**Boiler wall crawler: product brief**

**Who and why**
- Inspection contractors survey the water walls of coal-fired boilers during short outages. Scaffolding takes days.
- They need a tethered crawler on magnetic wheels that washes the wall, measures tube thickness and marks thin places.

**The wall**
- Vertical steel tubes, 38 to 60 mm in diameter, at up to 70 mm pitch; wet, with up to 1 mm of ash.
- Bends of up to 30°, hollow or ridged, as at the furnace nose.

**Targets**
- Carry 45 kg of added equipment, its centre up to 300 mm from the wall, at 8 m/min. Turn on the wall.
- Weigh at most 60 kg bare. Two people put it on and take it off without levers.
- Pass end-on through a 600 x 450 mm furnace door.
- Wash a 500 mm strip in one pass with water at 150 bar.
- Bring the gauge over a tube's crown wherever the crawler stands. Survive weld beads 3 mm high, and worse.
- Show the operator the way ahead and behind through spray, and where on the wall a reading was taken.
- Stay on the wall if power fails. A 5 kN winch must then be able to haul it up.
- Renew the wheels' running surface without opening sealed units.
- Drives, cameras and electronics to IP65.

**Must connect to**
- Tether, 14 mm thick and 100 m long: 48 V DC, 700 W, Ethernet, stop circuits and a spare pair. It can pull with 250 N.
- Water hose, 18 mm thick, G3/8 coupling.
- A taut safety rope. All three come from above.

**Business**
- 40 a year.
- Build cost of at most €35,000 each.

**Design reasoning**

**What the wall asks**

I expect about 51 kg bare, so with 45 kg aboard some 96 kg hangs on the wall: 0.94 kN downward. The second load is peeling. With the crawler's own centre about 150 mm off the wall and the payload's at 300, the moment is 500 x 0.15 + 441 x 0.30 = 207 N m. The wheelbase turns that into a pull on the upper wheels. A long wheelbase eases it, but makes turning harder and fills the door. I take 212 mm: 207 / 0.212 = 980 N, or 490 N on each upper wheel.

Electromagnets would let go when the power fails, so the magnets are permanent. Flat ones under the chassis would lose their gap at every bend. Magnetised wheels waste most of their magnet on the side away from the wall. I choose hollow drums that turn round a fixed arc of magnets, which always faces the steel.

**The drums**

Each drum is 160 mm in diameter and 200 long. Its 174 mm tread covers at least two tube crowns at 70 mm pitch. Inside, fifteen N50SH segments sit on a steel yoke in Halbach order, which drives the flux outward. From magnet to tread surface is 6 mm. I estimate a pull of 1.15 kN per drum on clean 38 mm tubes and 1.0 kN on 60 mm ones. With 1 mm of ash on 60 mm tubes I reckon with 0.87 kN. The crawler then needs a friction of 0.94 / (4 x 0.87) = 0.27; I expect 0.5 wet. An upper drum keeps 380 N after peeling.

At a bend the pull must change direction. The carrier therefore swings freely by ±90° on acetal bushes, and the magnets' own pull turns it to the nearest steel. That saves four actuators.

The shell over the magnets must be thin and non-magnetic. It is 7075 aluminium, 2.2 mm thick under the tread, and clears the magnets' can by 0.9 mm. The polyurethane tread is a bonded sleeve. A new one goes on over the drum's free end, with the drum still shut.

**Drive and turning**

Motors beside the drums would need chains in the ash. I put each inside its drum: a 0.5 N m frameless motor, a 160:1 strain wave reducer, a brake and an optical encoder, since the magnets would upset a magnetic one. The motor gives 0.5 x 160 x 0.6 = 48 N m, above the reducer's continuous 40. At 3,000 rpm the rim runs at 9.4 m/min. Lifting alone takes 941 x 0.08 / 4 = 19 N m per drum; I allow 27 for drag and uneven sharing. The brake holds 0.5 x 160 = 80 N m.

Steered wheels would need four more sealed axes, so the sides run at different speeds. The drums then scrub: I estimate 52 to 84 N m each, depending on friction. That is over the continuous 40, and 84 lies too near the reducer's 92 peak to pass on an estimate. It also asks up to 84 / (160 x 0.6) = 0.88 N m of a motor rated at 0.5, so turns are made in short moves. Their torque has to be measured, and the motor's heating worked out from it.

The crossed roller bearing in the reducer carries one end of the drum, and a thin bearing on the axle the other, about 160 mm away. Most of the magnets' pull closes inside the drum, through housing and bearings, and never reaches the frame. Two dowels take the torque to the inner cap: 92 / 0.046 = 2.0 kN each.

**Frame, rope and door**

Two 18 mm side frames and two 40 x 15 rails make the frame, with four ties across. The crawler works rear uppermost, so tether clamp and hose clamp sit on the rear rail. Rope eyes there would ask too much of it. At the winch's full 5 kN each eye would take 2.5 kN. With the nearest bracket screws 90 mm outward, the rail would see 225 N m. At a 13 mm eye hole that is 225,000 / (27 x 15² / 6) = 222 MPa, against a yield of about 275. That counts on the ties to keep both rails stiff all the way to the side frames. If their joints slipped, each rail would bend with 2,500 x 0.312 / 2 = 390 N m and yield. Even 222 MPa leaves too little in hand for a rope that guards against a fall.

So the rope pulls on the side frames, 100 mm off the wall. Each frame has a tongue at both ends, 36 mm high, with an 18 mm hole for a 2 t bow shackle. The front tongues stay free, so that one piece fits both sides. A 2 m sling joins the two rear shackles, and the rope's ring runs along it. Fixed legs would slacken on one side in a turn and could drop into a drum; these stay taut and share the pull. The holes lie 19 mm beyond the rear drums, and the sling runs clear up to 80° either way. Turns go no further, as tether and hose come from above too. Pulled sideways at the shackle's bow, some 83 mm from its root, a tongue bends with 2,500 x 0.083 = 208 N m, or 208,000 / (36 x 18² / 6) = 107 MPa. Across its hole, 51 mm from the bow, it sees more: 2,500 x 51 / (18 x 18² / 6) = 131 MPa, under half the yield. A haul should still start with the brakes released, when I expect only 1.5 kN.

Cost and volume decide the making. Castings or mouldings would need tooling that 40 machines hardly repay, so most metal pieces are turned, milled or laser cut. Both rails are the same piece, and all four drums use the same pieces. Blind pockets in the drum caps and the box must suit an ordinary cutter, so inside corners are round.

**Washing and gauging**

A stainless half-inch pipe ahead of the front drums feeds four 1.2 mm nozzles, 200 mm apart and tilted 35° forward. At its threaded ends the wall is 2.3 mm: 15 x 8.3 / 2.3 = 54 MPa, against a yield of about 205. Each jet pushes back with 2 x 15 x 1.13 = 34 N, partly upward, which helps, and partly off the wall, where the lower drums have pull to spare. The jets travel about 138 mm to the wall, so their fans must open to at least 72° to meet.

A row of fixed probes would cost more gauges. One probe shifts ±40 mm, more than a 70 mm pitch needs, and lifts through 40 mm. Two small lead-screw steppers, rated 50 N, move it. They should hold without current, but only just: the thread's slope is 2 / (π x 5) = 0.13, and I expect a friction of about 0.15. If they creep with the current off, they need a lead of 1 mm. The acetal shoe has 15° ramps 3.6 mm high and floats on springs. Anything taller swings it back on a sprung hinge, at 40 N of drag or less by my estimate. A paint valve follows the probe. I leave these slides open: sealed ones would cost more, and these can be rinsed and greased after each job.

**Eyes, wiring and box**

Two cameras with wipers look ahead and behind; four corner cameras, eight sonars and four line lasers help with steering. Two range finders at right angles turn on a post and give the position. On the wall the head needs about 0.7 x 9.81 x 0.06 = 0.4 N m; its actuator gives 1.8.

The milled box sits on two ties, and its floor takes the heat of the four servo drives. Two contactors in series cut the drives and close the brakes. Each drum's cable leaves through the hollow axle, lies in a groove in the side frame and plugs in under the box. On the way it shares clips under the ties with the leads of corner camera and line laser.

**Building and servicing**

Each drum is built outward from its motor housing: motor, reducer, brake, encoder, magnet carrier, axle, then caps and shell. The magnets slide row by row into a can that is open only at one end, because loose ones would be dangerous. Rails, ties and box come together next, then the side frames with their drums, and the spray bar last. Two knobs release the whole probe unit, but its leads end inside the box, which has to be opened to take it away.

**Check**

The model doesn't yet have the deeper lift and the tilting shoe that its probe needs at bends.

- Payload of 45 kg on the wall: to be tested; it rests on the estimated pull.
- 8 m/min: met by calculation, 9.4 at 27 N m. Turning: to be tested.
- 700 W: met when climbing, which takes 4 x 27 x 1.96 / 0.6 = 353 W plus about 100 W of electronics, and leaves 247 W for losses in motors and drives. The drives' 20 A limit would allow 960 W in a hard turn, so it must come down to 600 / 48 = 12.5 A, which holds turning to about half speed or less.
- Bends of 30°: the room is there. Nozzles touch in a hollow of about 35°; over a ridge the side frames clear by 7 mm, with the probe lifted. Grip there is to be tested.
- Mass of 60 kg: met, at an estimated 51 kg. My budget was 45.
- On and off without levers: to be tested. It drives onto a 40 mm wooden ramp, where I expect 25 N per drum.
- Door of 600 x 450 mm: met, 515 x 365 mm over the side frames' tongues, nozzles and range finders.
- 500 mm strip: the outer nozzles stand 600 mm apart; coverage is to be tested.
- Gauge over any crown: met on straight wall, with 80 mm of travel for a 70 mm pitch. Missed astride a 30° hollow, where the wall under the probe lies about 19 mm below the drums' line and the shoe reaches only 6. With the bend right under the probe it lies about 27 mm below, and the wall slopes by up to 20° there, or 23° astride a ridge. Before release two things have to be worked out: a lift that goes 21 mm deeper, though a longer screw would strike the raised plate, and a shoe that tilts to these slopes. The ramp is high enough for beads of 3 mm; how gauge and drums pass them, and worse ones, is to be tested.
- View and position: provided, to be tested in spray. The rope's sling crosses the beams of the outer rear sonars, and in a hard turn those of the inner ones; its shackles shade part of the rear line lasers' light. What sonars and lasers still show is to be tested too; sonars that report the sling have to be moved clear of it.
- Power failure: the magnets need no current, and the brakes hold 80 N m per drum against 19; the grip is to be tested with the payload. A pair of wires in the tether releases the brakes from the ground; hauling at the expected 1.5 kN is to be tested. If the tether is cut too, the drums are dragged locked, which takes 0.94 + 0.7 x 4.6 = 4.2 kN on 38 mm tubes. From the rail, 190 mm off the wall, that would lift each lower drum with (4,200 x 0.19 - 207) / 0.212 / 2 = 1.4 kN, more than its magnets hold. With the rope at 100 mm the bare crawler is the worse case: it takes 0.50 + 0.7 x 4.6 = 3.7 kN, which lifts each lower drum with (3,700 x 0.10 - 500 x 0.15) / 0.212 / 2 = 0.7 kN. That the magnets hold; this haul has to be tested too. At the friction of 1 behind the hardest turn, the loaded crawler could take 0.94 + 4.6 = 5.5 kN, beyond the winch, unless the brakes slip first; a way to free them without the tether has to be worked out.
- New running surface: met. The probe unit stands in the sleeve's way at the front drums, the tether and hose clamps at the rear ones, so all four first come off their side frames, by six screws each and still shut.
- Tether and hose: clamps for 14 and 18 mm, the G3/8 nipple and the tether's plug are there. That the clamp holds 250 N isn't shown; a pull test must settle it.
- IP65: to be tested on drums, cameras and box. The probe slides are open and need care.
- €35,000: not costed; pieces and work have still to be priced. Repeated pieces, no tooling, self-turning magnets and open slides serve it.

design.py (build123d, millimetres) builds the pieces and their assembly, and ends with product, the parts list, where each made piece names the folder of its shop programs. Its other words: bodies: what moves as one, the first standing still; joins: how the copies of a body hold; joints: a tree, each at 0 in the pose drawn; stops: copies that meet at the end of a range; couples: gears, screws, belts and cables; rolls: how it runs on the floor; springs: their two ends; cables: drawn only; order: each copy with the way it comes from, and how far; show: about six seconds of the product at work; along: threaded on before the wire is fixed; carries: the load of its use; yearly: how many are made in a year; spec: the ratings, loads, sizes and flows of such a product; drives: what moves each axis; tools: tool points with their payload; unit: two parts of one bought reducer or screw; tolerances: datums, sizes and fits that matter, by piece. Part 1 of 4:

FILE: design.py
"""Magnetic-drum crawler that washes and gauges boiler water walls."""
import math

from build123d import *


# ---- Chassis: x along the axles, the spray bar at -y
FRAME_X, AXLE_Y, AXLE_Z = 400, 106, 80  # inner face of a side frame, drum axes
RAIL_Y, RAIL_Z, RAIL_H, RAIL_T = 160, 190, 40, 15  # inner face, middle height, section
DECK, RAIL_FOOT = RAIL_Z + RAIL_H / 2, RAIL_Z - RAIL_H / 2
ROWS = (-10, 10)
SPARE_X = (108, 207, 237, 262)  # hole columns for upper kits
SIDE_T, SIDE_HALF, SIDE_FOOT, SIDE_R, SIDE_EDGE, WINDOW_EDGE = 18, 177, 33, 94, 3, 2
WINDOW_HALF, WINDOW_FOOT = 77, 48
SLOT_W, SLOT_Z, SLOT_L = 32, 149.5, 71
ROPE_AT, ROPE_HOLE, TONGUE_H = (205, 100), 18, 36  # for the shackles of the rope's sling, beyond the drums
WAY_Y, WAY_W, WAY_DEEP = 12, 8, 8  # groove for a drum's cable in the side frame's inner face, off the axle's centre
LINE_X, LINE_D, LINE_CLAMP, LINE_PITCH, LINE_COVER = (0, -104), (14, 18), (42, 30, 33), 26, 3  # tether and hose in DIN 3015 clamps under the rear rail
CORNER, CORNER_T, CORNER_WEB, CORNER_HOLES = 45, 8, 5, (13, 33)
CORNER_POSTS = (19, 35)  # screws under a corner camera, on the bracket's diagonal
TIE_X, TIE_W, TIE_T, TIE_TOP = (163, 300), 40, 10, 200
TIE_MOUNT, TIE_SCREW, CLIP_Y, CLIP_Z = (13, 36), (12.5, 139), 118, 179
BRACKET_W, BRACKET_T, BRACKET_HOLE, SHELF_L, SHELF_T = 50, 10, 18, 30, 6
HANDLE_Y, HANDLE_Z, HANDLE_H, HANDLE_W, HANDLE_T, HANDLE_SEAT, HANDLE_EDGE = 60, 231, 48, 26, 15, 19, 3
BLOCK_W, BLOCK_T, NUT_WAY, NUT_WAY_Z = 25, 32, 10.5, 218  # the way holds an ISO 4032 M6 nut by its flats
LASER_Y, LASER_Z, LASER_OUT, LASER_D = 165, 145, 12, 16
SADDLE_W, SADDLE_L, SADDLE_T, SADDLE_HOLE = 22, 52, 4, 19
EYE_IN, EYE_BACK, EYE_Z, EYE_D, EYE_W, EYE_L = 27, 6, 18, 20, 33, 40  # corner camera, from its bracket's corner
BEZEL_W, BEZEL_T, BEZEL_HOLE = 36, 3.04, 11
SONAR_X, SONAR_FEET, SONAR_EARS, SONAR_TILT = (169, 373), (-16, 4), 37, 45
SONAR_SHEET, SONAR_BEND, SONAR_FLAT, SONAR_WING, SONAR_NECK, SONAR_W = 3.04, 3.5, 23.5, 18, (44, 18), 84

# ---- Drum: z runs inward from the side frame, +x points to the wall
DRUM_D, DRUM_L, DRUM_GAP = 160, 200, 17
DRUM_END, DRUM_MID = DRUM_GAP + DRUM_L, DRUM_GAP + DRUM_L / 2
BAND_D, BAND_L, RIM_SCREWS = 157, 13, 6
SHELL_D, SHELL_BORE, CAP_SEAT, CAP_STEP, CAP_L, GLUE = 155, 150.5, 151.5, 12, 20, 0.05
RIM_BORE, RIB_W, RIB_SUNK, DISH, CAP_HUB = 141, 8, 2, 16, 6
AXLE_D, AXLE_PILOT, AXLE_BORE, AXLE_PCD, PILOT_L, NOTCH_TURN = 60, 36, 32, 50, 3, 150
BUNG_D, BUNG_T, BUNG_Z, BUNG_PCD, CONNECTOR = 52, 3, 40, 44, ((9, 17), (-11, 11), (0, 11))  # gland plate in the axle, and the lead connector on it
SEAL_CAP_D, SEAL_CAP_T, SEAL_PCD, SEAL_D, SEAL_W, SHIELD_D = 96, 10, 88, 75, 8, 72
SEAL_Z = DRUM_GAP + CAP_HUB - SEAL_CAP_T  # the seal cap's outer face
NECK_D, NECK_L, MAZE_GAP, TRACK_Z = 66, 4, 0.5, (14.5, 24.5)  # labyrinth between seal cap and guard; the seal's steel track
CORD, CORD_SEAT, CORD_ROOM, WASHER_T = 1.5, 1.15, 4.5, 0.5  # face O-rings, squeezed 23 %, and sealing washers
HUB_RING, HUB_CORD, HUB_SEAT, DOWEL_D, DOWEL_L, DOWEL_LAND = 5, 1, 0.8, 5, 16, 1.5  # an O-ring round each hub screw, squeezed 20 %; the hub's diamond dowels
BEARING_D, BEARING_W, BEARING_Z = 78, 10, 26  # 61812
FLANGE_D, FLANGE_Z, STOP_R, SWING = 101, 44, 47, 90  # axle flange with the magnet's stops
CASE_D, CASE_WAIST, CASE_BORE, CASE_PCD, CASE_Z = 80, 70, 64, 72, 52  # motor housing
BULKHEAD, LEAD_R = (108, 118), 25.8
STATOR_D, STATOR_L, STATOR_Z, ROTOR_BORE = 60, 10, 129.5, 33
GEAR_Z, GEAR_D, GEAR_BODY, GEAR_PCD, GEAR_T, RATIO = 180, 95, 74, 84, 8, 160  # strain wave unit 20
OUTPUT_D, OUTPUT_PCD, OUTPUT_H, INPUT_D, INPUT_PCD, INPUT_H = 62, 46, 19, 34, 27.5, 31.5
BRAKE_D, BRAKE_L, BRAKE_PCD, SHAFT_D, SHAFT_END = 46, 27, 40, 6, 68
KEY_Z, KEY_L, KEY_W, KEY_SEAT, KEY_DEEP = 101, 8, 2, 1.98, 1.2
CODER_PLATE, CODER_EARS = 3.04, 16.5
COVER_D, COVER_T, COVER_BOSS, COVER_PILOT, COVER_PILOT_L = 56, 3, 30, 22, 5
BUSH_D, ARM_D, ARM_T, ARM_FOOT, ARM_Z = 85, 96, 12, 35, (54.2, 157.8)
YOKE_R, YOKE_T, YOKE_ARC, YOKE_SCREW = 51.74, 4.76, 80, 22
YOKE_SINK = 0.4  # the flat screw heads lie below the yoke's round face, and the magnets slide over them
MAGNET_R, MAGNET_T, MAGNET_L, MAGNET_ROWS, POLE_ARC, CROSS_ARC = YOKE_R + YOKE_T, 17.5, 47, 3, 21, 12
KEEPER_R, KEEPER_T, KEEPER_BEND, CHEEK_T, CHEEK_SCREW = MAGNET_R + MAGNET_T + GLUE, 0.3, 0.5, 8, 25  # the magnets' can, 0.9 clear of the shell
ROW_PITCH = MAGNET_L + 0.2
ROW_Z = [DRUM_MID + (k - (MAGNET_ROWS - 1) / 2) * ROW_PITCH for k in range(MAGNET_ROWS)]
YOKE_L = MAGNET_ROWS * ROW_PITCH + 2 * CHEEK_T
CHEEK_Z = (DRUM_MID - YOKE_L / 2, DRUM_MID + YOKE_L / 2 - CHEEK_T)
DOWEL_FIT, FLOAT_GAP = 0.02, 0.5  # dowel holes are reamed under size; end play of a floating bearing ring

# ---- Electronics box: z = 0 is its underside
BOX_L, BOX_W, BOX_H, WALL, FLOOR, LIP, LIP_T = 452, 234, 75, 5, 4, 10, 6
BAY_HALF, BAY_DEEP, LID_T, LID_PITCH, LID_EDGE = 50, 30, 4, 80, 5
LID_RIB, LID_RELIEF = 10, 1.5  # ribs from screw to screw under the lid, and the pockets between them
RIB_X, BOX_RIB, PORT_Z = 160, 8, 35
TETHER_Y, TETHER_DROP = 60, TIE_TOP - RAIL_FOOT + LINE_CLAMP[2] / 2  # socket in the floor; its elbow plug points at the clamp
FRONT_PORTS = ((-196, 25), (-126, 12), (126, 20), (196, 25))  # x, thread
SIDE_PORTS = ((-62, 12), (-30, 16), (30, 16), (62, 12))  # y, thread
PORT_SINK = 0.4  # breaks the mouth of each thread
GROOVE_IN, GROOVE_W, GROOVE_H, GASKET_W, GASKET_T = 11.5, 4.5, 1.6, 3, 2
PAD_X, PAD_Y, PAD_H, GLAND_X, GLAND_Y = (132, 200), 88, 11, 105, (14, 47)
TRAY_X, TRAY_Y, TRAY_T, TRAY_SCREW, TRAY_EAR, TRAY_GAP = 144, (-108, 78), 3.04, (138, 70), (68, 128, 108), 17
BOARD_L, BOARD_W, BOARD_T, BOARD_Y, BOARD_EDGE, STANDOFF = 160, 100, 1.6, -10, 5, 10
DRIVE_AT, DRIVE_SIZE = (173, 43), (78, 50, 22)
UNITS = {"Converter": ((-72, -87), (70, 38, 22)), "Ethernet switch": ((-5, -87), (56, 38, 16)), "Thickness gauge": ((66, -87), (76, 38, 20)),
         "Fuse block": ((98, 93), (56, 28, 18)), "Video server": ((-98, 93), (56, 28, 16)), "Serial server": ((-126, -94), (34, 24, 12))}  # place on the tray, size
CONTACTOR_AT, CONTACTOR_SIZE = (57, 60), (48, 30, 30)

# ---- Wiper cameras: origin at the foot of the front face
CAM_Y, CAM_W, CAM_L, CAM_H, CAM_STEP, CAM_WALL, CAM_BACK, CAM_RISE = 190, 82, 55, 55, (-8, 5), 5, 3.04, 20
CAM_EAR, CAM_EAR_T, CAM_EAR_Z, CAM_TOP_SCREWS = 5, 5, (12, 42), (-33, -21)
LENS_AT, LENS_D, WIPER_AT, WIPER_L, WIPER_W, WIPER_T, WIPER_GAP = (16, 33), 36, (-28, 19), 68, 11, 4, 5.7
BLADE_T, BLADE_H = 1, WIPER_GAP + 0.3  # the thin lip bends over on the window
CAM_FLOOR, CAM_CORNER, REBATE_W, REBATE_H, CAM_GASKET_T, SPINDLE_SEAL = 11, 8.5, 2.5, 0.8, 1, (8, 15, 3)
CAM_FEET, CAM_GLAND, FOOT_W, FOOT_T, FOOT_SHELF, FOOT_HOLE = ((-9, 45), (9, 45)), (40, 28), 34, 7.5, 5, (11, 5)

# ---- Post: origin on the right outer tie
CAN_D, CAN_NECK, CAN_H, CAN_PCD, PAN_D, PAN_L, PAN_PCD, PAN_OUT, PAN_OUT_PCD = 55, 46, 100, 48.5, 42, 55, 35, 26, 19
POST_FOOT, GUARD_X, GUARD_T, GUARD_W, GUARD_H = 6, 29, 8, 58, 116
HUB_W, HUB_Z, HEAD_Z, HEAD_T, HEAD_W, HEAD_X = 36, 104, 125, 6, 70, (-36, 152)
FINDER_X, FINDER_L, FINDER_W, FINDER_H, FINDER_BASE, FINDER_T = 124, 80, 50, 30, 74, 3.42
FINDER_EARS, FINDER_SCREWS, RANGER_SCREWS = (31, 22), (20, 36), ((-10, 20), (10, 20))

# ---- Spray bar: half-inch pipe, schedule 80
BAR_Y, BAR_Z, BAR_D, BAR_WALL, BAR_X = -225, 200, 21.3, 3.7, (-330, 365)
JET_X, JET_TILT, BRANCH_D, BRANCH_BORE, BRANCH_SEAT, BRANCH_END, COUPLING_L = (-300, -100, 100, 300), 35, 14, 7, 8, 54, 33
G_QUARTER, G_THREE_EIGHTHS, G_PITCH, BAR_TAP = 13.16, 16.66, 1.337, (15, 16, 19)  # ISO 228 pipe threads; core, thread and core depth
HOLDER_PITCH, HOLDER_W, HOLDER_ARM, JAW_Y = SPARE_X[3] - SPARE_X[2], 42, (6, 15), -21
JAW_FOOT = -16

KNOB_X, CLAMP_HOLE, CLAMP_W, CLAMP_T = 55, 15, 50, 6
HANGER_T, HANGER_HALF, HANGER_Z = 8, 80, (138, 199)
HANGER_Y = -RAIL_Y + CLAMP_T + HANGER_T
SHIFT, SHIFT_RAIL_Z, SHIFT_SCREW, LUG_T, HOME_Z = 40, 179, (-123, 152), 8, 178
SLIDE_W, SLIDE_Y, SLIDE_Z, MOTOR_SHELF = 30, (HANGER_Y + 13, -108), (77, 194), (158, 164)
LIFT, LIFT_RAIL_Z, LIFT_Z, LIFT_SCREW_Y, LIFTER_W, LIFTER_T = (-10, 30), 118, 108, -77, 24, 7.5
LIFTER_Y, LIFTER_TOP, LIFTER_LUG = SLIDE_Y[1] + 10, MOTOR_SHELF[0] - LIFT[1], 117
STEPPER_W, STEPPER_L, STEPPER_HOLES, STEPPER_PILOT, LEAD_D, LEAD, NUT_PCD = 28, 32, 23, 22, 6, 2, 15  # NEMA 11
SHIFT_SCREW_L, LIFT_SCREW_L = 115, 58  # the lift's screw ends above the raised and tripped plate
GUIDE_12 = dict(w=12, h=8, length=120, pitch=25, count=5, top=13, wide=27, long=34.7, holes=(15, 20), sink=4.5, gap=3, deep=3.5)  # miniature rail 12
GUIDE_9 = dict(w=9, h=6.5, length=70, pitch=20, count=4, top=10, wide=20, long=28.9, holes=(10, 15), sink=3.5, gap=2, deep=3)  # miniature rail 9
PROBE_Y, SHOE_Z, SHOE, PROBE_D, PROBE_L, POSTS, POST_L, PLATE_T, FLOAT, MARKER_Y = -47, 4, (58, 54, 24), 25, 48, (20, 18), 40, 6, 10, -14
MARKER_SEAT_D, MARKER_SUNK = 18.5, 2  # raised and tripped, the marker passes between the box and the lift motor
SHOE_EDGE, SHOE_RAMP, SOLE_L = (3, 30), 15, 27  # bevel round the sole: height, angle; angle of the ramps fore and aft, and the flat between them
SPRING_D, SPRING_WIRE, SPRING_FREE = 11.4, 0.85, 45
SLEEVE_D, SLEEVE_H, SLEEVE_SEAT = 12, 30, 9.5  # long acetal guides run dry, and a weld lifts the shoe without jamming it
PLATE_TOP = SHOE_Z + SHOE[2] + POST_L
MARKER_Z = PLATE_TOP - MARKER_SUNK
# The plate trails on a sprung hinge: what is too high for the ramp swings the shoe back and up with 40 N at most
TRIP, TRIP_Y, TRIP_R, TRIP_PIN, TRIP_BUSH, FORK = 25, -90, 5, 4, (5.5, 6, 9.5, 0.75), (13, 20)  # angle, pin's place and height over the plate; bush: seat, length, flange; lugs
TRIP_SPRING_Y, TRIP_SPRING_D, TRIP_WIRE, TRIP_FREE, TRIP_POCKET = -60, 13, 1.4, 62, 2
TRIP_Z = PLATE_TOP + TRIP_R
TRIP_FITTED = LIFTER_LUG + TRIP_POCKET - TRIP_Z

# ---- Metric threads: pitch, clearance hole, cap head's diameter, key
PITCH = {2: 0.4, 2.5: 0.45, 3: 0.5, 4: 0.7, 5: 0.8, 6: 1, 8: 1.25, 12: 1.75}
CLEAR = {2: 2.4, 2.5: 2.9, 3: 3.4, 4: 4.5, 5: 5.5, 6: 6.6, 8: 9, 12: 13}
HEAD = {2: 3.8, 2.5: 4.5, 3: 5.5, 4: 7, 5: 8.5, 6: 10}
KEY = {2: 1.5, 2.5: 2, 3: 2.5, 4: 3, 5: 4, 6: 5}

X, Y, Z = Vector(1, 0, 0), Vector(0, 1, 0), Vector(0, 0, 1)
UP, DOWN = (Align.CENTER, Align.CENTER, Align.MIN), (Align.CENTER, Align.CENTER, Align.MAX)
BOTH = (-1, 1)


# ---- Patterns and features
def polar(r, angle):
    return r * math.cos(math.radians(angle)), r * math.sin(math.radians(angle))


def spots(points, out):
    """Places on a face whose outward normal is out."""
    return [Plane(p, z_dir=out).location for p in points]


def bolt_circle(d, count, z, out, start=0):
    return spots([(*polar(d / 2, start + k * 360 / count), z) for k in range(count)], out)


def radial(r, angles, heights):
    return [Rot(0, 0, a) * Plane((r, 0, z), z_dir=X).location for z in heights for a in angles]


def four(x, y, z):
    return [(i * x, j * y, z) for i in BOTH for j in BOTH]


def sunk(places, depth):
    return [p * Pos(0, 0, -depth) for p in places]


def reverse(places):
    return [p * Rot(180, 0, 0) for p in places]


def within(frames, places):
    return [f * p for f in frames for p in places]


def drill(places, d, depth, above=0):
    with Locations(*sunk(places, -above)):
        Cylinder(d / 2, depth + above, align=DOWN, mode=Mode.SUBTRACT)


def tap(places, m, depth):
    """A blind thread, with the core hole that the tap needs under it."""
    drill(places, m, depth)
    drill(places, m - PITCH[m], depth + 1.6 * PITCH[m])


def countersink(places, m, depth):
    """For ISO 10642 heads."""
    drill(places, CLEAR[m], depth)
    with Locations(*sunk(places, 0.62 * m)):
        Cone(m / 2, 1.25 * m, 0.75 * m, align=UP, mode=Mode.SUBTRACT)


def hexagon(across_flats, z):
    with BuildSketch(Plane.XY.offset(z)) as flats:
        RegularPolygon(across_flats / 2, 6, major_radius=False)
    return flats.sketch


def profile(*corners):
    """Half section of a turned piece, through corners (diameter, z) or (diameter, z, chamfer)."""
    plain, points = [Vector(c[0] / 2, c[1]) for c in corners], []
    for k, (corner, p) in enumerate(zip(corners, plain)):
        beside = (plain[k - 1], plain[(k + 1) % len(plain)])
        points += [p + (q - p).normalized() * corner[2] for q in beside] if len(corner) > 2 else [p]
    with BuildSketch(Plane.XZ) as section:
        Polygon(*points, align=None)
    return section.sketch


def outline(plane, *corners):
    """A face through corners (u, v) or (u, v, radius)."""
    with BuildSketch(plane) as face:
        Polygon(*[c[:2] for c in corners], align=None)
        for corner in corners:
            if len(corner) > 2:
                fillet(face.vertices().sort_by_distance((*corner[:2], 0))[0], corner[2])
    return face.sketch


def panel(plane, u, v, radius=0):
    """A rectangle that spans u and v, with round corners."""
    return outline(plane, *[(a, b, radius) if radius else (a, b) for a, b in ((u[0], v[0]), (u[1], v[0]), (u[1], v[1]), (u[0], v[1]))])


def sector(inner, outer, arc, radius):
    """Part of a ring about +x, with its outer corners rounded."""
    with BuildSketch() as face:
        Circle(outer)
        Circle(inner, mode=Mode.SUBTRACT)
        Polygon((0, 0), polar(2 * outer, -arc / 2), polar(2 * outer, arc / 2), align=None, mode=Mode.INTERSECT)
        fillet([v for v in face.vertices() if abs(v.Y) > polar(inner + 1, arc / 2)[1]], radius)
    return face.sketch


def block(x, y, z, mode=Mode.ADD):
    with Locations((sum(x) / 2, sum(y) / 2, sum(z) / 2)):
        Box(x[1] - x[0], y[1] - y[0], z[1] - z[0], mode=mode)


def span(width):
    return -width / 2, width / 2


# ---- Screw patterns, each in the coordinates of a piece or unit that the screws join
AXLE_SCREWS = bolt_circle(AXLE_PCD, 6, -SIDE_T, -Z)
AXLE_DOWEL = spots([(0, AXLE_PCD / 2, 0)], -Z)
CASE_SCREWS = bolt_circle(CASE_PCD, 6, FLANGE_Z, -Z, 30)
BUNG_SCREWS = bolt_circle(BUNG_PCD, 3, BUNG_Z + BUNG_T, Z, 60)
SEAL_SCREWS = bolt_circle(SEAL_PCD, 8, SEAL_Z, -Z, 22.5)
SHIELD_SCREW = radial(SHIELD_D / 2, [0], [5])
GEAR_SCREWS = bolt_circle(GEAR_PCD, 12, GEAR_Z + GEAR_T, Z)
HUB_SCREWS = bolt_circle(OUTPUT_PCD, 6, DRUM_END - CAP_HUB + COVER_T, Z)
HUB_FACE = DRUM_END - GEAR_Z - OUTPUT_H  # where the inner cap seats on the reducer
HUB_DOWELS = bolt_circle(OUTPUT_PCD, 2, GEAR_Z + OUTPUT_H, Z, 90)
ROTOR_SCREWS = bolt_circle(INPUT_PCD, 6, STATOR_Z - 2, -Z)
CODER_Z = BULKHEAD[0] - BRAKE_L - CODER_PLATE
BRAKE_SCREWS = bolt_circle(BRAKE_PCD, 3, CODER_Z, -Z, 60)
CODER_SCREWS = bolt_circle(2 * CODER_EARS, 2, CODER_Z - 2.5, -Z, 90)
RIM_ANGLES = [k * 360 / RIM_SCREWS for k in range(RIM_SCREWS)]
RIM_PLACES = radial(BAND_D / 2, RIM_ANGLES, (DRUM_GAP + BAND_L / 2, DRUM_END - BAND_L / 2))
YOKE_SCREWS = radial(YOKE_R + YOKE_T - YOKE_SINK, (-YOKE_SCREW, YOKE_SCREW), [z + ARM_T / 2 for z in ARM_Z])
CHEEK_SCREWS = reverse(radial(YOKE_R, (-CHEEK_SCREW, CHEEK_SCREW), [z + CHEEK_T / 2 for z in CHEEK_Z]))
KEEPER_SCREWS = [Rot(0, 0, s * YOKE_ARC / 2) * p for s in BOTH for p in spots([(YOKE_R + YOKE_T / 2, s * KEEPER_T, z) for z in ROW_Z], s * Y)]
SIDE_SCREWS = spots([(s * (RAIL_Y - h), RAIL_Z + r, SIDE_T) for s in BOTH for h in CORNER_HOLES for r in ROWS], Z)
BLOCK_BOLTS = spots([(s * HANDLE_Y, RAIL_Z + r, (SIDE_T + BLOCK_T) / 2) for s in BOTH for r in ROWS], Z)
RELIEFS = [(BLOCK_T / 2, y, NUT_WAY_Z - DECK + z) for y, z, _ in four(NUT_WAY / 2 - 1, NUT_WAY / 2 - 1, 0)]
SADDLE_SCREWS = spots([(s * SADDLE_HOLE, 0, SADDLE_T) for s in BOTH], Z)
CORNER_SCREWS = spots([(s * (FRAME_X - h), r, RAIL_T) for s in BOTH for h in CORNER_HOLES for r in ROWS], Z)
BRACKET_SCREWS = spots([(s * x + i * BRACKET_HOLE, r, RAIL_T) for s in BOTH for x in TIE_X for i in BOTH for r in ROWS], Z)
CLAMP_SCREWS = spots([(s * KNOB_X + i * CLAMP_HOLE, r, RAIL_T) for s in BOTH for i in BOTH for r in ROWS], Z)
KNOB_PLACES = spots([(s * KNOB_X, 0, RAIL_T) for s in BOTH], Z)
LINE_CLAMPS = [Plane((x, -RAIL_H / 2, RAIL_T / 2), X, -Y).location for x in LINE_X]
LINE_SCREWS = [Pos(s * LINE_PITCH / 2, 0, LINE_CLAMP[2] + LINE_COVER) for s in BOTH]
FOOT_SCREWS = spots([(s * FOOT_HOLE[0], FOOT_HOLE[1], RAIL_T) for s in BOTH], Z)
SONAR_SCREWS = spots([(s * (x + f), -RAIL_H / 2 - SONAR_SHEET, RAIL_T / 2) for s in BOTH for x in SONAR_X for f in SONAR_FEET], -Y)
TIE_SCREWS = spots(four(*TIE_SCREW, 0), Z)
MOUNT_SCREWS = spots(four(*TIE_MOUNT, -TIE_T), -Z)
EYE_SCREWS = spots([(c, c, -CORNER_WEB) for c in CORNER_POSTS], -Z)
BEZEL_SCREWS = spots([(x, -BEZEL_T, EYE_Z + z) for x, z, _ in four(BEZEL_HOLE, BEZEL_HOLE, 0)], -Y)
LID_X, LID_Y = BOX_L / 2 + LIP - LID_EDGE, BOX_W / 2 + LIP - LID_EDGE
LID_SCREWS = spots([(k * LID_PITCH, s * LID_Y - BAY_DEEP * (s > 0 and k == 0), BOX_H + LID_T) for s in BOTH for k in range(-2, 3)]
                   + [(s * LID_X, k * LID_PITCH, BOX_H + LID_T) for s in BOTH for k in range(-1, 2)], Z)
PORTS = ([(spots([(x, -BOX_W / 2, PORT_Z)], -Y)[0], m) for x, m in FRONT_PORTS]
         + [(spots([(s * BOX_L / 2, y, PORT_Z)], s * X)[0], m) for s in BOTH for y, m in SIDE_PORTS])
POWER_PORT, DATA_PORT = PORTS[0][0], PORTS[2][0]
BUS_PORTS = [p for p, m in PORTS if m == 16 and p.position.Y > 0]
SPARE_PORTS = {size: [p for p, m in PORTS if m == size and p not in (POWER_PORT, *BUS_PORTS)] for size in (12, 16, 25)}
TETHER_PORT = Plane((0, TETHER_Y, 0), Y, -Z).location
DRUM_PORTS = [Plane(p, (p[0], 0, 0), -Z).location for p in four(GLAND_X, GLAND_Y[0], 0)]
LOOM_GLANDS = spots(four(GLAND_X, GLAND_Y[1], 0), -Z)
TRAY_TOP = PAD_H + TRAY_T
TRAY_SCREWS = spots(four(*TRAY_SCREW, TRAY_TOP), Z)
DRIVES = [Pos(p) * Rot(0, 0, 90) for p in four(*DRIVE_AT, PAD_H)]
CONTACTORS = [Pos(s * CONTACTOR_AT[0], CONTACTOR_AT[1], TRAY_TOP) for s in BOTH]
BOARD_HOLES = [(k * (BOARD_L / 2 - BOARD_EDGE), s * (BOARD_W / 2 - BOARD_EDGE), 0) for k in (-1, 0, 1) for s in BOTH]
STANDOFFS = [Pos(x, y + BOARD_Y, TRAY_TOP) for x, y, _ in BOARD_HOLES]


def ears(size):
    """The two screws in the foot of a bought electronic unit."""
    return spots([(s * (size[0] / 2 - 4), 0, 3) for s in BOTH], Z)


DRIVE_SCREWS = within(DRIVES, ears(DRIVE_SIZE))
UNIT_SCREWS = [Pos(*at, TRAY_TOP) * e for at, size in UNITS.values() for e in ears(size)] + within(CONTACTORS, ears(CONTACTOR_SIZE))
BACK_SCREWS = spots([(x, CAM_L + CAM_BACK, CAM_H / 2 + z) for x, z, _ in four(CAM_W / 2 - 3.5, CAM_H / 2 - 3.5, 0) if x > 0 or z < 0]
                    + [(x, CAM_L + CAM_BACK, CAM_H + CAM_STEP[1] - 4) for x in CAM_TOP_SCREWS], Y)
INSERT_SCREWS = spots([(x, CAM_L + CAM_BACK, z + dz) for (x, z), rises in ((LENS_AT, (-9, 5)), (WIPER_AT, (0, 18))) for dz in rises], Y)
SPINDLE_WAY = spots([(WIPER_AT[0], 0, WIPER_AT[1])], -Y)
CAN_SCREWS = bolt_circle(CAN_PCD, 4, 0, -Z, 45)
CAN_WAY = radial(CAN_D / 2, [180], [20])  # for the cables
GUARD_SCREWS = spots([(GUARD_X + GUARD_T / 2, s * (GUARD_W - GUARD_T) / 2, 0) for s in BOTH], -Z)
PAN_SCREWS = bolt_circle(PAN_PCD, 4, CAN_H, Z)
HEAD_SCREWS = bolt_circle(PAN_OUT_PCD, 4, HEAD_Z + HEAD_T, Z, 45)
FINDERS = [Pos(0, 0, HEAD_Z + HEAD_T), Pos(FINDER_X, 0, HEAD_Z + HEAD_T) * Rot(0, 0, -90)]
EAR_SCREWS = spots(four(*FINDER_EARS, FINDER_T), Z)
BASE_SCREWS = spots(four(*FINDER_SCREWS, 0) + [(*p, 0) for p in RANGER_SCREWS], -Z)
STEPPER_SCREWS = spots(four(STEPPER_HOLES / 2, STEPPER_HOLES / 2, 0), Z)
NUT_SCREWS = spots([(s * NUT_PCD / 2, 0, 3) for s in BOTH], Z)
SHIFT_GUIDE = Plane((0, HANGER_Y, SHIFT_RAIL_Z), X, Y).location
LIFT_GUIDE = Plane((0, SLIDE_Y[1], LIFT_RAIL_Z), Z, Y).location
LIFT_CARRIAGE = Plane((0, SLIDE_Y[1], LIFT_Z), Z, Y).location
SHIFT_MOTOR = Plane((HANGER_HALF, *SHIFT_SCREW), Z, -X).location
LIFT_MOTOR = Plane((0, LIFT_SCREW_Y, MOTOR_SHELF[1]), X, -Z).location
SHIFT_NUT = Plane((SLIDE_W / 2, *SHIFT_SCREW), Z, X).location
LIFT_NUT = Plane((0, LIFT_SCREW_Y, LIFTER_LUG), X, -Z).location
LUG_SCREWS = spots([(HANGER_HALF - LUG_T / 2, HANGER_Y - HANGER_T, z) for z in (145, 161)], -Y)
SHIFT_STOPS = spots([(s * (SHIFT + GUIDE_12["long"] / 2 + 2), HANGER_Y, SHIFT_RAIL_Z - 10) for s in BOTH], Y)
LIFT_STOP = spots([(7.5, SLIDE_Y[1], LIFT_Z + LIFT[0] - GUIDE_9["long"] / 2 - 2)], Y)
HOME_SWITCHES = spots([(SHIFT + SLIDE_W / 2 + 0.5, SHIFT_SCREW[0], HOME_Z)], X) + spots([(0, LIFTER_Y + 1, MOTOR_SHELF[0] + 0.5)], Z)
TRIP_BUSHES = [spots([(s * LIFTER_W / 2, TRIP_Y, TRIP_Z)], s * X)[0] for s in BOTH]
TRIP_AXIS = spots([(FORK[1], TRIP_Y, TRIP_Z)], X)


def rail_holes(g):
    return spots([((k - (g["count"] - 1) / 2) * g["pitch"], 0, g["h"] - g["sink"]) for k in range(g["count"])], Z)


def carriage_holes(g):
    return spots(four(g["holes"][0] / 2, g["holes"][1] / 2, g["top"]), Z)


# The hole under each carriage stays empty.
SHIFT_RAIL_SCREWS = [SHIFT_GUIDE * p for k, p in enumerate(rail_holes(GUIDE_12)) if k != 2]
LIFT_RAIL_SCREWS = [LIFT_GUIDE * p for k, p in enumerate(rail_holes(GUIDE_9)) if k != 1]


# ---- Drum
def make_axle():
    shoulder, journal = BEARING_Z + BEARING_W + FLOAT_GAP, AXLE_D - 0.02  # g6: the bearing's inner ring floats
    end, room = CASE_Z + 3, AXLE_BORE + CORD_ROOM
    with BuildPart() as axle:  # a cone leads the lip seal on
        revolve(profile((AXLE_BORE, -PILOT_L, 0.5), (AXLE_PILOT - 0.04, -PILOT_L, 0.5), (AXLE_PILOT - 0.04, 0), (journal - 3, 0), (journal, 3), (journal, shoulder),
                        (CASE_BORE, shoulder), (CASE_BORE, FLANGE_Z), (FLANGE_D, FLANGE_Z, 0.5), (FLANGE_D, CASE_Z, 0.5), (CASE_BORE - 0.04, CASE_Z), (CASE_BORE - 0.04, end, 0.5),
                        (BUNG_D + 1, end, 0.5), (BUNG_D + 1, BUNG_Z), (room, BUNG_Z), (room, BUNG_Z - CORD_SEAT), (AXLE_BORE, BUNG_Z - CORD_SEAT)), Axis.Z)
        tap(sunk(BUNG_SCREWS, BUNG_T), 3, 6)
        with BuildSketch(Plane.XY.offset(FLANGE_Z)):  # the stop pin swings in this relief
            with Locations((-2.5, 0)):
                Rectangle(FLANGE_D, 2 * FLANGE_D, align=(Align.MIN, Align.CENTER))
            Circle(STOP_R - 3.5, mode=Mode.SUBTRACT)
        extrude(amount=CASE_Z - FLANGE_Z, mode=Mode.SUBTRACT)
        for turn in (-NOTCH_TURN, NOTCH_TURN):  # the cable leaves by the pilot's notch nearer the middle
            with Locations(Rot(0, 0, turn)):
                block((0, AXLE_D), span(WAY_W), (-PILOT_L, 0), Mode.SUBTRACT)
        tap(sunk(AXLE_SCREWS, SIDE_T), 5, 13.5)
        drill(AXLE_DOWEL, 4 - DOWEL_FIT, 6)
        drill(CASE_SCREWS, CLEAR[4], CASE_Z - FLANGE_Z)
    return axle.part


def make_gland_plate():  # its gland is tightened on the bench, and the drum's plug passes the axle's bore
    pilot = AXLE_BORE - 0.05
    with BuildPart() as plate:
        revolve(profile((0, -BUNG_T), (pilot, -BUNG_T, 0.5), (pilot, 0), (BUNG_D, 0), (BUNG_D, BUNG_T, 0.5), (0, BUNG_T)), Axis.Z)
        Hole(6)  # M12 x 1.5
        drill([Pos(0, 0, -BUNG_Z) * p for p in BUNG_SCREWS], CLEAR[3], BUNG_T)
    return plate.part


def make_seal_guard():  # stands still over the seal cap's neck; the gap between them is packed with grease
    bore, lap, top = AXLE_D + 0.05, NECK_D + 2 * MAZE_GAP, SEAL_Z - MAZE_GAP
    with BuildPart() as guard:
        revolve(profile((bore, 0), (SHIELD_D, 0, 0.5), (SHIELD_D, top, 0.5), (lap, top), (lap, top - NECK_L), (bore, top - NECK_L, 0.5)), Axis.Z)
        drill(SHIELD_SCREW, 4, SHIELD_D / 4)
    return guard.part


def make_motor_housing():
    back, front = BULKHEAD
    gear_bore = GEAR_Z - 26.5
    with BuildPart() as housing:
        revolve(profile((CASE_BORE, CASE_Z, 0.5), (CASE_D, CASE_Z, 0.5), (CASE_D, CASE_Z + 18), (CASE_WAIST, CASE_Z + 18), (CASE_WAIST, gear_bore - 5), (CASE_D, gear_bore - 5),
                        (CASE_D, GEAR_Z - GEAR_T), (GEAR_D, GEAR_Z - GEAR_T, 0.5), (GEAR_D, GEAR_Z, 0.5), (GEAR_BODY + 0.02, GEAR_Z, 0.5), (GEAR_BODY + 0.02, gear_bore),
                        (STATOR_D + 0.06, gear_bore, 0.5), (STATOR_D + 0.06, STATOR_Z), (STATOR_D - 2.6, STATOR_Z), (STATOR_D - 2.6, front),
                        (19.03, front, 0.3), (19.03, front - 5 - FLOAT_GAP), (17, front - 5 - FLOAT_GAP), (17, back), (CASE_BORE, back)), Axis.Z)  # a 6800 bearing floats here
        tap(sunk(CASE_SCREWS, CASE_Z - FLANGE_Z), 4, 9.5)
        drill(sunk(GEAR_SCREWS, GEAR_T), 3, GEAR_T)
        drill(sunk(BRAKE_SCREWS, back - CODER_Z), 3, front - back)
        drill(spots([(LEAD_R, 0, back)], -Z), 5, front - back)  # the motor's leads
    return housing.part


def make_rotor_shaft():
    hub, end, front = STATOR_Z - 2, GEAR_Z - INPUT_H, BULKHEAD[1]
    collar = hub + STATOR_L + 4
    with BuildPart() as shaft:
        revolve(profile((0, SHAFT_END), (SHAFT_D - 0.02, SHAFT_END, 0.5), (SHAFT_D - 0.02, front - 9), (10.01, front - 9, 0.5), (10.01, front), (12.5, front), (12.5, hub),
                        (ROTOR_BORE - 0.04, hub, 0.3), (ROTOR_BORE - 0.04, collar), (38, collar), (38, end + 2.5, 0.3), (INPUT_D + 0.02, end + 2.5, 0.3), (INPUT_D + 0.02, end),
                        (20, end), (20, hub + 6), (0, hub + 6)), Axis.Z)
        drill(ROTOR_SCREWS, 3.2, end - hub)
        with BuildSketch(Plane.YZ.offset(SHAFT_D / 2 - KEY_DEEP)):  # DIN 6885 keyway, P9
            with Locations((0, KEY_Z)):
                SlotOverall(KEY_L, KEY_SEAT, rotation=90)
        extrude(amount=KEY_W, mode=Mode.SUBTRACT)
    return shaft.part


def make_encoder_plate():
    with BuildPart() as plate:
        Cylinder(BRAKE_D / 2 + 1.5, CODER_PLATE, align=UP)
        Hole(SHAFT_D)
        drill(bolt_circle(BRAKE_PCD, 3, 0, -Z, 60), CLEAR[3], CODER_PLATE)
        drill(bolt_circle(2 * CODER_EARS, 2, 0, -Z, 90), 2.5, CODER_PLATE)
    return plate.part


def cap_rim():
    """An end cap's corners from its outer face at z = 0, over the seat and the O-ring's groove, to its inner face."""
    seat, nose, root = CAP_SEAT - 0.1, SHELL_BORE - 0.1, SHELL_BORE - 4
    return [(RIM_BORE, RIB_SUNK), (RIM_BORE, 0, 0.5), (seat, 0, 0.5), (seat, CAP_STEP), (nose, CAP_STEP), (nose, CAP_STEP + 2), (root, CAP_STEP + 2),
            (root, CAP_STEP + 5.5), (nose, CAP_STEP + 5.5), (nose, CAP_L, 0.8)]


def cap_pockets(hub):
    with BuildSketch() as pockets:
        Circle(RIM_BORE / 2)
        Circle(hub / 2, mode=Mode.SUBTRACT)
        with PolarLocations(RIM_BORE / 4, RIM_SCREWS):
            Rectangle(RIM_BORE / 2 + 2, RIB_W, mode=Mode.SUBTRACT)
        fillet(pockets.vertices(), 4.5)
    return pockets.sketch


def make_outer_cap():
    seat = BEARING_Z - DRUM_GAP
    with BuildPart() as cap:
        revolve(profile(*cap_rim(), (BEARING_D + 0.03, CAP_L, 0.5), (BEARING_D + 0.03, seat), (BEARING_D - 5, seat), (BEARING_D - 5, CAP_HUB), (SEAL_CAP_D + 0.05, CAP_HUB),
                        (SEAL_CAP_D + 0.05, RIB_SUNK, 0.5)), Axis.Z)
        extrude(cap_pockets(SEAL_CAP_D + 6), DISH, mode=Mode.SUBTRACT)
        tap(bolt_circle(SEAL_PCD, 8, CAP_HUB, -Z, 22.5), 4, 7.5)
        tap(radial(CAP_SEAT / 2, RIM_ANGLES, [BAND_L / 2]), 4, 8.2)
    return cap.part


def make_inner_cap():
    seat, floor = HUB_FACE, CAP_HUB + COVER_PILOT_L + 0.5
    with BuildPart() as cap:
        revolve(profile(*cap_rim(), (OUTPUT_D + 0.03, CAP_L, 0.5), (OUTPUT_D + 0.03, seat), (0, seat), (0, floor), (COVER_PILOT, floor), (COVER_PILOT, CAP_HUB, 0.5),
                        (COVER_D + 1, CAP_HUB), (COVER_D + 1, RIB_SUNK)), Axis.Z)
        extrude(cap_pockets(COVER_D + 5), DISH, mode=Mode.SUBTRACT)
        holes = bolt_circle(OUTPUT_PCD, 6, seat, Z)
        drill(holes, CLEAR[4], seat)
        drill(holes, HUB_RING + 2 * HUB_CORD, HUB_SEAT)
        drill(bolt_circle(OUTPUT_PCD, 2, seat, Z, 90), DOWEL_D - DOWEL_FIT, DOWEL_L / 2)  # two dowels take the torque: 2 kN each at 92 N m
        tap(radial(CAP_SEAT / 2, RIM_ANGLES, [BAND_L / 2]), 4, 8.2)
    return cap.part


def make_seal_cap():
    lip = SEAL_CAP_T - SEAL_W
    with BuildPart() as cap:
        revolve(profile((AXLE_D + 2, -NECK_L), (NECK_D, -NECK_L), (NECK_D, 0), (SEAL_CAP_D, 0, 0.5), (SEAL_CAP_D, SEAL_CAP_T, 0.5), (SEAL_D + CORD_ROOM, SEAL_CAP_T),
                        (SEAL_D + CORD_ROOM, SEAL_CAP_T - CORD_SEAT), (SEAL_D, SEAL_CAP_T - CORD_SEAT, 0.4), (SEAL_D, lip), (AXLE_D + 2, lip)), Axis.Z)
        drill(bolt_circle(SEAL_PCD, 8, 0, -Z, 22.5), CLEAR[4], SEAL_CAP_T)
    return cap.part


def make_hub_cover():
    pilot = COVER_PILOT - 0.05
    with BuildPart() as cover:
        revolve(profile((0, -COVER_PILOT_L), (pilot, -COVER_PILOT_L, 0.5), (pilot, 0), (COVER_D, 0), (COVER_D, COVER_T, 0.5),
                        (COVER_BOSS, COVER_T), (COVER_BOSS, 9, 0.5), (COVER_BOSS - 6, 9), (COVER_BOSS - 6, 11, 0.5), (0, 11)), Axis.Z)
        drill(bolt_circle(OUTPUT_PCD, 6, COVER_T, Z), CLEAR[4], COVER_T)
    return cover.part


def make_shell():
    near, far, cone = DRUM_GAP, DRUM_END, CAP_STEP + 1.5  # a cone leads each O-ring into the bore
    bed = SHELL_D - GLUE
    with BuildPart() as shell:
        revolve(profile((CAP_SEAT, near, 0.5), (BAND_D, near, 0.5), (BAND_D, near + BAND_L), (bed, near + BAND_L), (bed, far - BAND_L), (BAND_D, far - BAND_L),
                        (BAND_D, far, 0.5), (CAP_SEAT, far, 0.5), (CAP_SEAT, far - CAP_STEP), (SHELL_BORE, far - cone), (SHELL_BORE, near + cone),
                        (CAP_SEAT, near + CAP_STEP)), Axis.Z)
        countersink(RIM_PLACES, 4, 4)
    return shell.part


def make_tread():  # polyurethane sleeve, 85 Shore A, bonded between the bands; a new one is pulled on over the free end of the shut drum
    near, far = DRUM_GAP + BAND_L, DRUM_END - BAND_L
    with BuildPart() as tread:
        revolve(profile((SHELL_D, near), (DRUM_D, near), (DRUM_D, far), (SHELL_D, far)), Axis.Z)
    return tread.part


def make_swing_arm():
    leave = ARM_FOOT + math.degrees(math.acos(ARM_D / 2 / YOKE_R))
    with BuildPart() as arm:
        with BuildSketch():
            with BuildLine():
                foot = ThreePointArc(polar(YOKE_R, -ARM_FOOT), (YOKE_R, 0), polar(YOKE_R, ARM_FOOT))
                ring = ThreePointArc(polar(ARM_D / 2, leave), (-ARM_D / 2, 0), polar(ARM_D / 2, -leave))
                Line(foot @ 1, ring @ 0)
                Line(ring @ 1, foot @ 0)
            make_face()
            Circle(BUSH_D / 2, mode=Mode.SUBTRACT)
        extrude(amount=ARM_T)
        drill(spots([(STOP_R, 0, ARM_T)], Z), 5 - DOWEL_FIT, ARM_T)
        drill(radial(YOKE_R + 0.1, (-YOKE_SCREW, YOKE_SCREW), [ARM_T / 2]), 4, ARM_T)
    return arm.part


def make_swing_bush():  # greased; its collar is trapped between the arm and a flange
    bore, seat = CASE_D + 0.3, BUSH_D + 0.09
    with BuildPart() as bush:
        revolve(profile((bore, -2, 0.5), (BUSH_D + 3, -2), (BUSH_D + 3, 0), (seat, 0), (seat, ARM_T, 0.5), (bore, ARM_T, 0.5)), Axis.Z)
    return bush.part


def make_yoke():
    with BuildPart() as yoke:
        section = panel(Plane.XZ.rotated((0, 0, -YOKE_ARC / 2)), (YOKE_R, YOKE_R + YOKE_T), (DRUM_MID - YOKE_L / 2, DRUM_MID + YOKE_L / 2))
        revolve(section, Axis.Z, YOKE_ARC)
        countersink(YOKE_SCREWS, 4, YOKE_T + 1)
        countersink(CHEEK_SCREWS, 3, YOKE_T + 1)
        tap(sunk(KEEPER_SCREWS, KEEPER_T), 2, 5)
    return yoke.part


def make_magnet_cheek():
    with BuildPart() as cheek:
        extrude(sector(MAGNET_R, KEEPER_R, YOKE_ARC, 1), CHEEK_T)
        tap(reverse(radial(MAGNET_R - 0.1, (-CHEEK_SCREW, CHEEK_SCREW), [CHEEK_T / 2])), 3, 8.5)
    return cheek.part


def make_magnet_keeper():  # with yoke and cheeks a shut can, into which the magnets are pushed row by row
    room = sector(YOKE_R - 1, KEEPER_R, YOKE_ARC, KEEPER_BEND)
    with BuildPart() as keeper:
        with BuildSketch(Plane.XY.offset(CHEEK_Z[0])):
            offset(room, KEEPER_T)
            add(room, mode=Mode.SUBTRACT)
            Circle(YOKE_R, mode=Mode.SUBTRACT)
        extrude(amount=YOKE_L)
        drill(KEEPER_SCREWS, CLEAR[2], KEEPER_T)
    return keeper.part


# ---- Frame
def make_side_frame():
    top, (reach, height) = DECK, ROPE_AT
    plate = outline(Plane.XY, (-SIDE_HALF, SIDE_FOOT, SIDE_R), (SIDE_HALF, SIDE_FOOT, SIDE_R), (SIDE_HALF, top, 10), (-SIDE_HALF, top, 10))
    with BuildPart() as side:
        with BuildSketch() as face:  # a bar across the plate forms the tongues at both ends
            add(plate)
            with Locations((0, height)):
                SlotOverall(2 * reach + TONGUE_H, TONGUE_H)
            fillet([v for v in face.vertices() if abs(v.Y - height) < TONGUE_H / 2 + 1 and abs(v.X) < SIDE_HALF], 5)
        extrude(amount=SIDE_T)
        fillet(side.edges().group_by(Axis.Z)[-1], SIDE_EDGE)
        extrude(panel(Plane.XY, (-WINDOW_HALF, WINDOW_HALF), (WINDOW_FOOT, RAIL_FOOT), 9), SIDE_T, mode=Mode.SUBTRACT)
        with BuildSketch():
            with Locations((AXLE_Y, SLOT_Z)):
                SlotOverall(SLOT_L, SLOT_W, rotation=90)
            mirror(about=Plane.YZ)
        extrude(amount=SIDE_T, mode=Mode.SUBTRACT)
        axles = [Plane((s * AXLE_Y, AXLE_Z, 0), -Y, -Z).location for s in BOTH]
        drill(reverse(axles), AXLE_PILOT, 0, above=SIDE_T)
        fillet([e for w in side.faces().sort_by(Axis.Z)[-1].inner_wires() for e in w.edges()], WINDOW_EDGE)
        with BuildSketch():  # a drum's cable lies here, clear of the seal cap's screws, until it is in the slot
            knee = (AXLE_Y - WAY_Y, AXLE_Z + WAY_Y / math.tan(math.radians(180 - NOTCH_TURN)))
            for end in ((AXLE_Y, AXLE_Z), (knee[0], SLOT_Z)):
                SlotCenterPoint((Vector(knee) + Vector(end)) / 2, end, WAY_W)
            mirror(about=Plane.YZ)
        extrude(amount=WAY_DEEP, mode=Mode.SUBTRACT)
        drill(within(axles, AXLE_SCREWS) + SIDE_SCREWS, CLEAR[5], SIDE_T)
        drill(reverse(within(axles, AXLE_DOWEL)), 4.02, 7)
        drill(BLOCK_BOLTS, CLEAR[6], BLOCK_T)
        drill(spots([(s * reach, height, SIDE_T) for s in BOTH], Z), ROPE_HOLE, SIDE_T)
        tap(spots([(s * LASER_Y, LASER_Z + i * SADDLE_HOLE, SIDE_T) for s in BOTH for i in BOTH], Z), 4, 9.5)
    return side.part


def make_rail():
    with BuildPart() as rail:
        Box(2 * FRAME_X, RAIL_H, RAIL_T, align=UP)
        drill(CORNER_SCREWS + BRACKET_SCREWS + FOOT_SCREWS + spots([(s * x, r, RAIL_T) for s in BOTH for x in SPARE_X for r in ROWS], Z), CLEAR[5], RAIL_T)
        drill(CLAMP_SCREWS, CLEAR[4], RAIL_T)
        drill(KNOB_PLACES, CLEAR[8], RAIL_T)  # for the knobs in front
        tap(within(LINE_CLAMPS, sunk(LINE_SCREWS, LINE_CLAMP[2] + LINE_COVER)), 6, 16)
        tap(sunk(SONAR_SCREWS, SONAR_SHEET), 4, 9.5)
    return rail.part


def make_corner_bracket():
    with BuildPart() as bracket:
        block((0, CORNER), (0, CORNER), (-RAIL_H, 0))
        pocket = outline(Plane.XY.offset(-RAIL_H), (CORNER_T, CORNER_T, 6), (CORNER + 1, CORNER_T), (CORNER + 1, CORNER + 1), (CORNER_T, CORNER + 1))
        extrude(pocket, RAIL_H - CORNER_WEB, mode=Mode.SUBTRACT)
        heights = [(h, r - RAIL_H / 2) for h in CORNER_HOLES for r in ROWS]
        drill(spots([(h, 0, z) for h, z in heights], -Y) + spots([(0, h, z) for h, z in heights], -X), 5, CORNER_T + 4)
        drill(EYE_SCREWS, CLEAR[3], CORNER_WEB)
    return bracket.part


def make_tie_bracket():
    shelf = TIE_TOP - TIE_T - RAIL_Z
    with BuildPart() as bracket:
        block(span(BRACKET_W), (0, BRACKET_T), span(RAIL_H))
        block(span(BRACKET_W), (0, SHELF_L), (shelf - SHELF_T, shelf))
        drill(spots([(s * BRACKET_HOLE, 0, r) for s in BOTH for r in ROWS], -Y), 5, BRACKET_T)
        drill(spots([(s * TIE_SCREW[0], RAIL_Y - TIE_SCREW[1], shelf) for s in BOTH], Z), 5, SHELF_T)
    return bracket.part


def make_tie():
    with BuildPart() as tie:
        Box(TIE_W, 2 * (RAIL_Y - BRACKET_T - 1), TIE_T, align=DOWN)
        drill(TIE_SCREWS, CLEAR[5], TIE_T)
        drill(MOUNT_SCREWS, CLEAR[4], TIE_T)
        drill(spots([(0, s * CLIP_Y, 0) for s in BOTH], Z), 4, TIE_T)  # M4 for the cable clips
    return tie.part


def make_handle_block():
    with BuildPart() as saddle:
        block(span(BLOCK_T), span(BLOCK_W), (RAIL_FOOT - DECK, HANDLE_Z - DECK))
        block(span(SIDE_T + 0.1), span(BLOCK_W), (RAIL_FOOT - DECK, 0), Mode.SUBTRACT)
        way = NUT_WAY_Z - DECK
        block(span(BLOCK_T), span(NUT_WAY), (way - NUT_WAY / 2, way + NUT_WAY / 2), Mode.SUBTRACT)
        drill(spots(RELIEFS, X), 4, BLOCK_T)
        drill(spots([(BLOCK_T / 2, 0, RAIL_Z + r - DECK) for r in ROWS], X), CLEAR[6], BLOCK_T)
        drill(spots([(0, 0, HANDLE_Z - DECK)], Z), CLEAR[6], HANDLE_Z - NUT_WAY_Z)
    return saddle.part

def make_handle():
    outer, inner, under = HANDLE_Y + HANDLE_T / 2, HANDLE_Y - HANDLE_T / 2, HANDLE_H - HANDLE_T
    with BuildPart() as handle:
        extrude(outline(Plane.YZ, (-outer, 0), (-inner, 0), (-inner, under, 9), (inner, under, 9), (inner, 0), (outer, 0), (outer, HANDLE_H, 20), (-outer, HANDLE_H, 20)),
                HANDLE_W / 2, both=True)
        sides = handle.edges().group_by(Axis.X)
        fillet([e for e in sides[0] + sides[-1] if e.center().Z > 0], HANDLE_EDGE)
        seats = spots([(0, s * HANDLE_Y, HANDLE_SEAT) for s in BOTH], Z)
        drill(seats, CLEAR[6], HANDLE_SEAT)
        drill(seats, 10.5, 0, above=HANDLE_H)
    return handle.part


def make_laser_saddle():
    with BuildPart() as saddle:
        Box(SADDLE_L, SADDLE_W, SADDLE_T, align=UP)
        with BuildSketch(Plane.XZ):
            Rectangle(2 * LASER_OUT, LASER_OUT, align=(Align.CENTER, Align.MIN))
            with Locations((0, LASER_OUT)):
                Circle(LASER_OUT)
        extrude(amount=SADDLE_W / 2, both=True)
        fillet([e for e in saddle.edges().filter_by(Axis.Y) if e.center().Z == SADDLE_T and abs(e.center().X) < SADDLE_HOLE], 3.5)
        drill(spots([(0, SADDLE_W / 2, LASER_OUT)], Y), LASER_D + 0.1, SADDLE_W)
        drill(SADDLE_SCREWS, CLEAR[4], SADDLE_T)
        drill(spots([(0, 0, 2 * LASER_OUT)], Z), 3, LASER_OUT)
    return saddle.part


def make_corner_block():
    with BuildPart() as body:
        extrude(outline(Plane.XZ, (-EYE_W / 2, 0), (EYE_W / 2, 0), (EYE_W / 2, EYE_Z + EYE_W / 2, 2), (-EYE_W / 2, EYE_Z + EYE_W / 2, 2)), -EYE_L)
        mouth = spots([(0, 0, EYE_Z)], -Y)
        drill(mouth, EYE_D + 0.1, EYE_L)
        drill(mouth, EYE_D + 3.5, 3 + CORD_SEAT)  # the camera's collar and the O-ring that keeps it from turning
        tap(sunk(BEZEL_SCREWS, BEZEL_T), 3, 6)
        tap(spots([(s * (CORNER_POSTS[1] - EYE_IN), c - EYE_BACK, 0) for s in BOTH for c in CORNER_POSTS], -Z), 3, 6)
    return body.part


def make_bezel():
    with BuildPart() as bezel:
        extrude(panel(Plane.XZ, span(BEZEL_W), (EYE_Z - BEZEL_W / 2, EYE_Z + BEZEL_W / 2), 2), BEZEL_T)
        drill(spots([(0, -BEZEL_T, EYE_Z)], -Y), EYE_D + 0.2, BEZEL_T)
        countersink(BEZEL_SCREWS, 3, BEZEL_T)
    return bezel.part


# The underside of a sonar bracket's wing, midway between the sonar's screws
SONAR_WING_FACE = Pos(0, -SONAR_FLAT, SONAR_SHEET + SONAR_BEND) * Rot(-SONAR_TILT, 0, 0) * Pos(0, -SONAR_WING / 2, -SONAR_SHEET - SONAR_BEND) * Rot(180, 0, 0)


def make_sonar_bracket():
    with BuildPart() as bracket:
        block(span(SONAR_NECK[0]), (-SONAR_NECK[1], 0), (0, SONAR_SHEET))
        block(span(SONAR_W), (-SONAR_FLAT, -SONAR_NECK[1]), (0, SONAR_SHEET))
        revolve(bracket.faces().sort_by(Axis.Y)[0], Axis((0, -SONAR_FLAT, SONAR_SHEET + SONAR_BEND), -X), SONAR_TILT)
        with Locations(SONAR_WING_FACE):
            Box(SONAR_W, SONAR_WING, SONAR_SHEET, align=DOWN)
        drill(spots([(s * f, -RAIL_T / 2, 0) for s in BOTH for f in SONAR_FEET], -Z), CLEAR[4], SONAR_SHEET)
        drill([SONAR_WING_FACE * Pos(s * SONAR_EARS, 0) for s in BOTH], 3, SONAR_SHEET)
    return bracket.part


# ---- Electronics box
def box_outline(z, inset):
    """The lid's outline at height z, drawn in by inset."""
    x, y, bay, r = BOX_L / 2 + LIP - inset, BOX_W / 2 + LIP - inset, BAY_HALF + inset, 2 * LIP - inset
    if inset > LIP + 4:  # inside, the corners are as large as the cutter
        r = 9
    return outline(Plane.XY.offset(z), (-x, -y, r), (x, -y, r), (x, y, r), (bay, y, r), (bay, y - BAY_DEEP, 4 + inset), (-bay, y - BAY_DEEP, 4 + inset), (-bay, y, r), (-x, y, r))


def seal_track(z, width):
    return box_outline(z, GROOVE_IN - width / 2) - box_outline(z, GROOVE_IN + width / 2)


def make_box():
    track = seal_track(BOX_H, GROOVE_W)
    with BuildPart() as box:
        extrude(box_outline(0, LIP), BOX_H)
        for x, y, _ in four(RIB_X, BOX_W / 2, 0):
            block((x - BOX_RIB / 2, x + BOX_RIB / 2), (y - LIP, y + LIP), (0, BOX_H))
        roots = [e for e in box.edges().filter_by(Axis.Z) if abs(abs(e.center().Y) - BOX_W / 2) < 0.1 and abs(abs(e.center().X) - RIB_X) < BOX_RIB]
        fillet(roots, 8.5)
        fillet([e for e in box.edges().filter_by(Axis.Z) if abs(e.center().Y) > BOX_W / 2 + LIP - 0.1], 0.5)
        extrude(box_outline(BOX_H, 0), -LIP_T)
        extrude(box_outline(FLOOR, LIP + WALL), BOX_H, mode=Mode.SUBTRACT)
        for s in BOTH:  # the servo drives shed their heat into these pads
            extrude(panel(Plane.XY, sorted(s * x for x in PAD_X), (-PAD_Y, PAD_Y), 4), PAD_H)
        extrude(track, -GROOVE_H, mode=Mode.SUBTRACT)
        tap(sunk(LID_SCREWS, LID_T), 4, 7.2)
        for place, m in PORTS:
            drill([place], m, WALL)
            with Locations(place):
                Cone(m / 2, m / 2 + PORT_SINK, PORT_SINK, align=DOWN, mode=Mode.SUBTRACT)
        drill(DRUM_PORTS, 16, FLOOR)
        drill(LOOM_GLANDS + [TETHER_PORT], 25, FLOOR)
        tap(within([Pos(s * TIE_X[0], 0) for s in BOTH], sunk(MOUNT_SCREWS, TIE_T)), 4, 7.2)
        tap(sunk(TRAY_SCREWS, TRAY_T) + sunk(DRIVE_SCREWS, 3), 3, 6)
    return box.part


def make_lid():
    end, side = BOX_L / 2 - WALL - 1, BOX_W / 2 - WALL - 1
    with BuildPart() as lid:
        extrude(box_outline(0, 0), LID_T)
        for k in range(-3, 3):  # relieved inside the gasket, between the ribs
            left, right = max(k * LID_PITCH + LID_RIB / 2, -end), min((k + 1) * LID_PITCH - LID_RIB / 2, end)
            extrude(panel(Plane.XY, (left, right), (-side, side - BAY_DEEP * (k in (-1, 0))), 9), LID_RELIEF, mode=Mode.SUBTRACT)
        countersink(sunk(LID_SCREWS, BOX_H), 4, LID_T)
    return lid.part


def make_gasket():
    track = seal_track(0, GASKET_W)
    with BuildPart() as gasket:
        extrude(track, GASKET_T)
    return gasket.part


def make_tray():
    (front, back), (inner, outer, reach) = TRAY_Y, TRAY_EAR
    right = [(TRAY_X, front, 5), (TRAY_X, back, 5), (outer, back, 3), (outer, reach, 5), (inner, reach, 5), (inner, back, 3), (TRAY_GAP, back, 3), (TRAY_GAP, TETHER_Y - TRAY_GAP, 8)]
    with BuildPart() as tray:
        extrude(outline(Plane.XY, *right, *[(-x, y, r) for x, y, r in reversed(right)]), TRAY_T)
        extrude(panel(Plane.XY, span(BOARD_L - 30), [y + BOARD_Y for y in span(BOARD_W - 30)], 8), TRAY_T, mode=Mode.SUBTRACT)
        for s in BOTH:
            extrude(panel(Plane.XY, (s * GLAND_X - 17, s * GLAND_X + 17), span(2 * GLAND_Y[1] + 30), 8), TRAY_T, mode=Mode.SUBTRACT)
        drill(sunk(TRAY_SCREWS, PAD_H), CLEAR[3], TRAY_T)
        drill(sunk(UNIT_SCREWS, PAD_H + 3) + sunk(STANDOFFS, PAD_H), 3, TRAY_T)
    return tray.part


def make_control_board():
    with BuildPart() as board:
        Box(BOARD_L, BOARD_W, BOARD_T, align=UP)
        drill(spots(BOARD_HOLES, -Z), 3.2, BOARD_T)
    return board.part


# ---- Wiper cameras
def camera_outline(y):
    half, (step, rise) = CAM_W / 2, CAM_STEP
    return outline(Plane.XZ.offset(-y), (-half, 0, 2), (half, 0, 2), (half, CAM_H, 3), (step + rise, CAM_H, 8), (step, CAM_H + rise, 3), (-half, CAM_H + rise, 3))
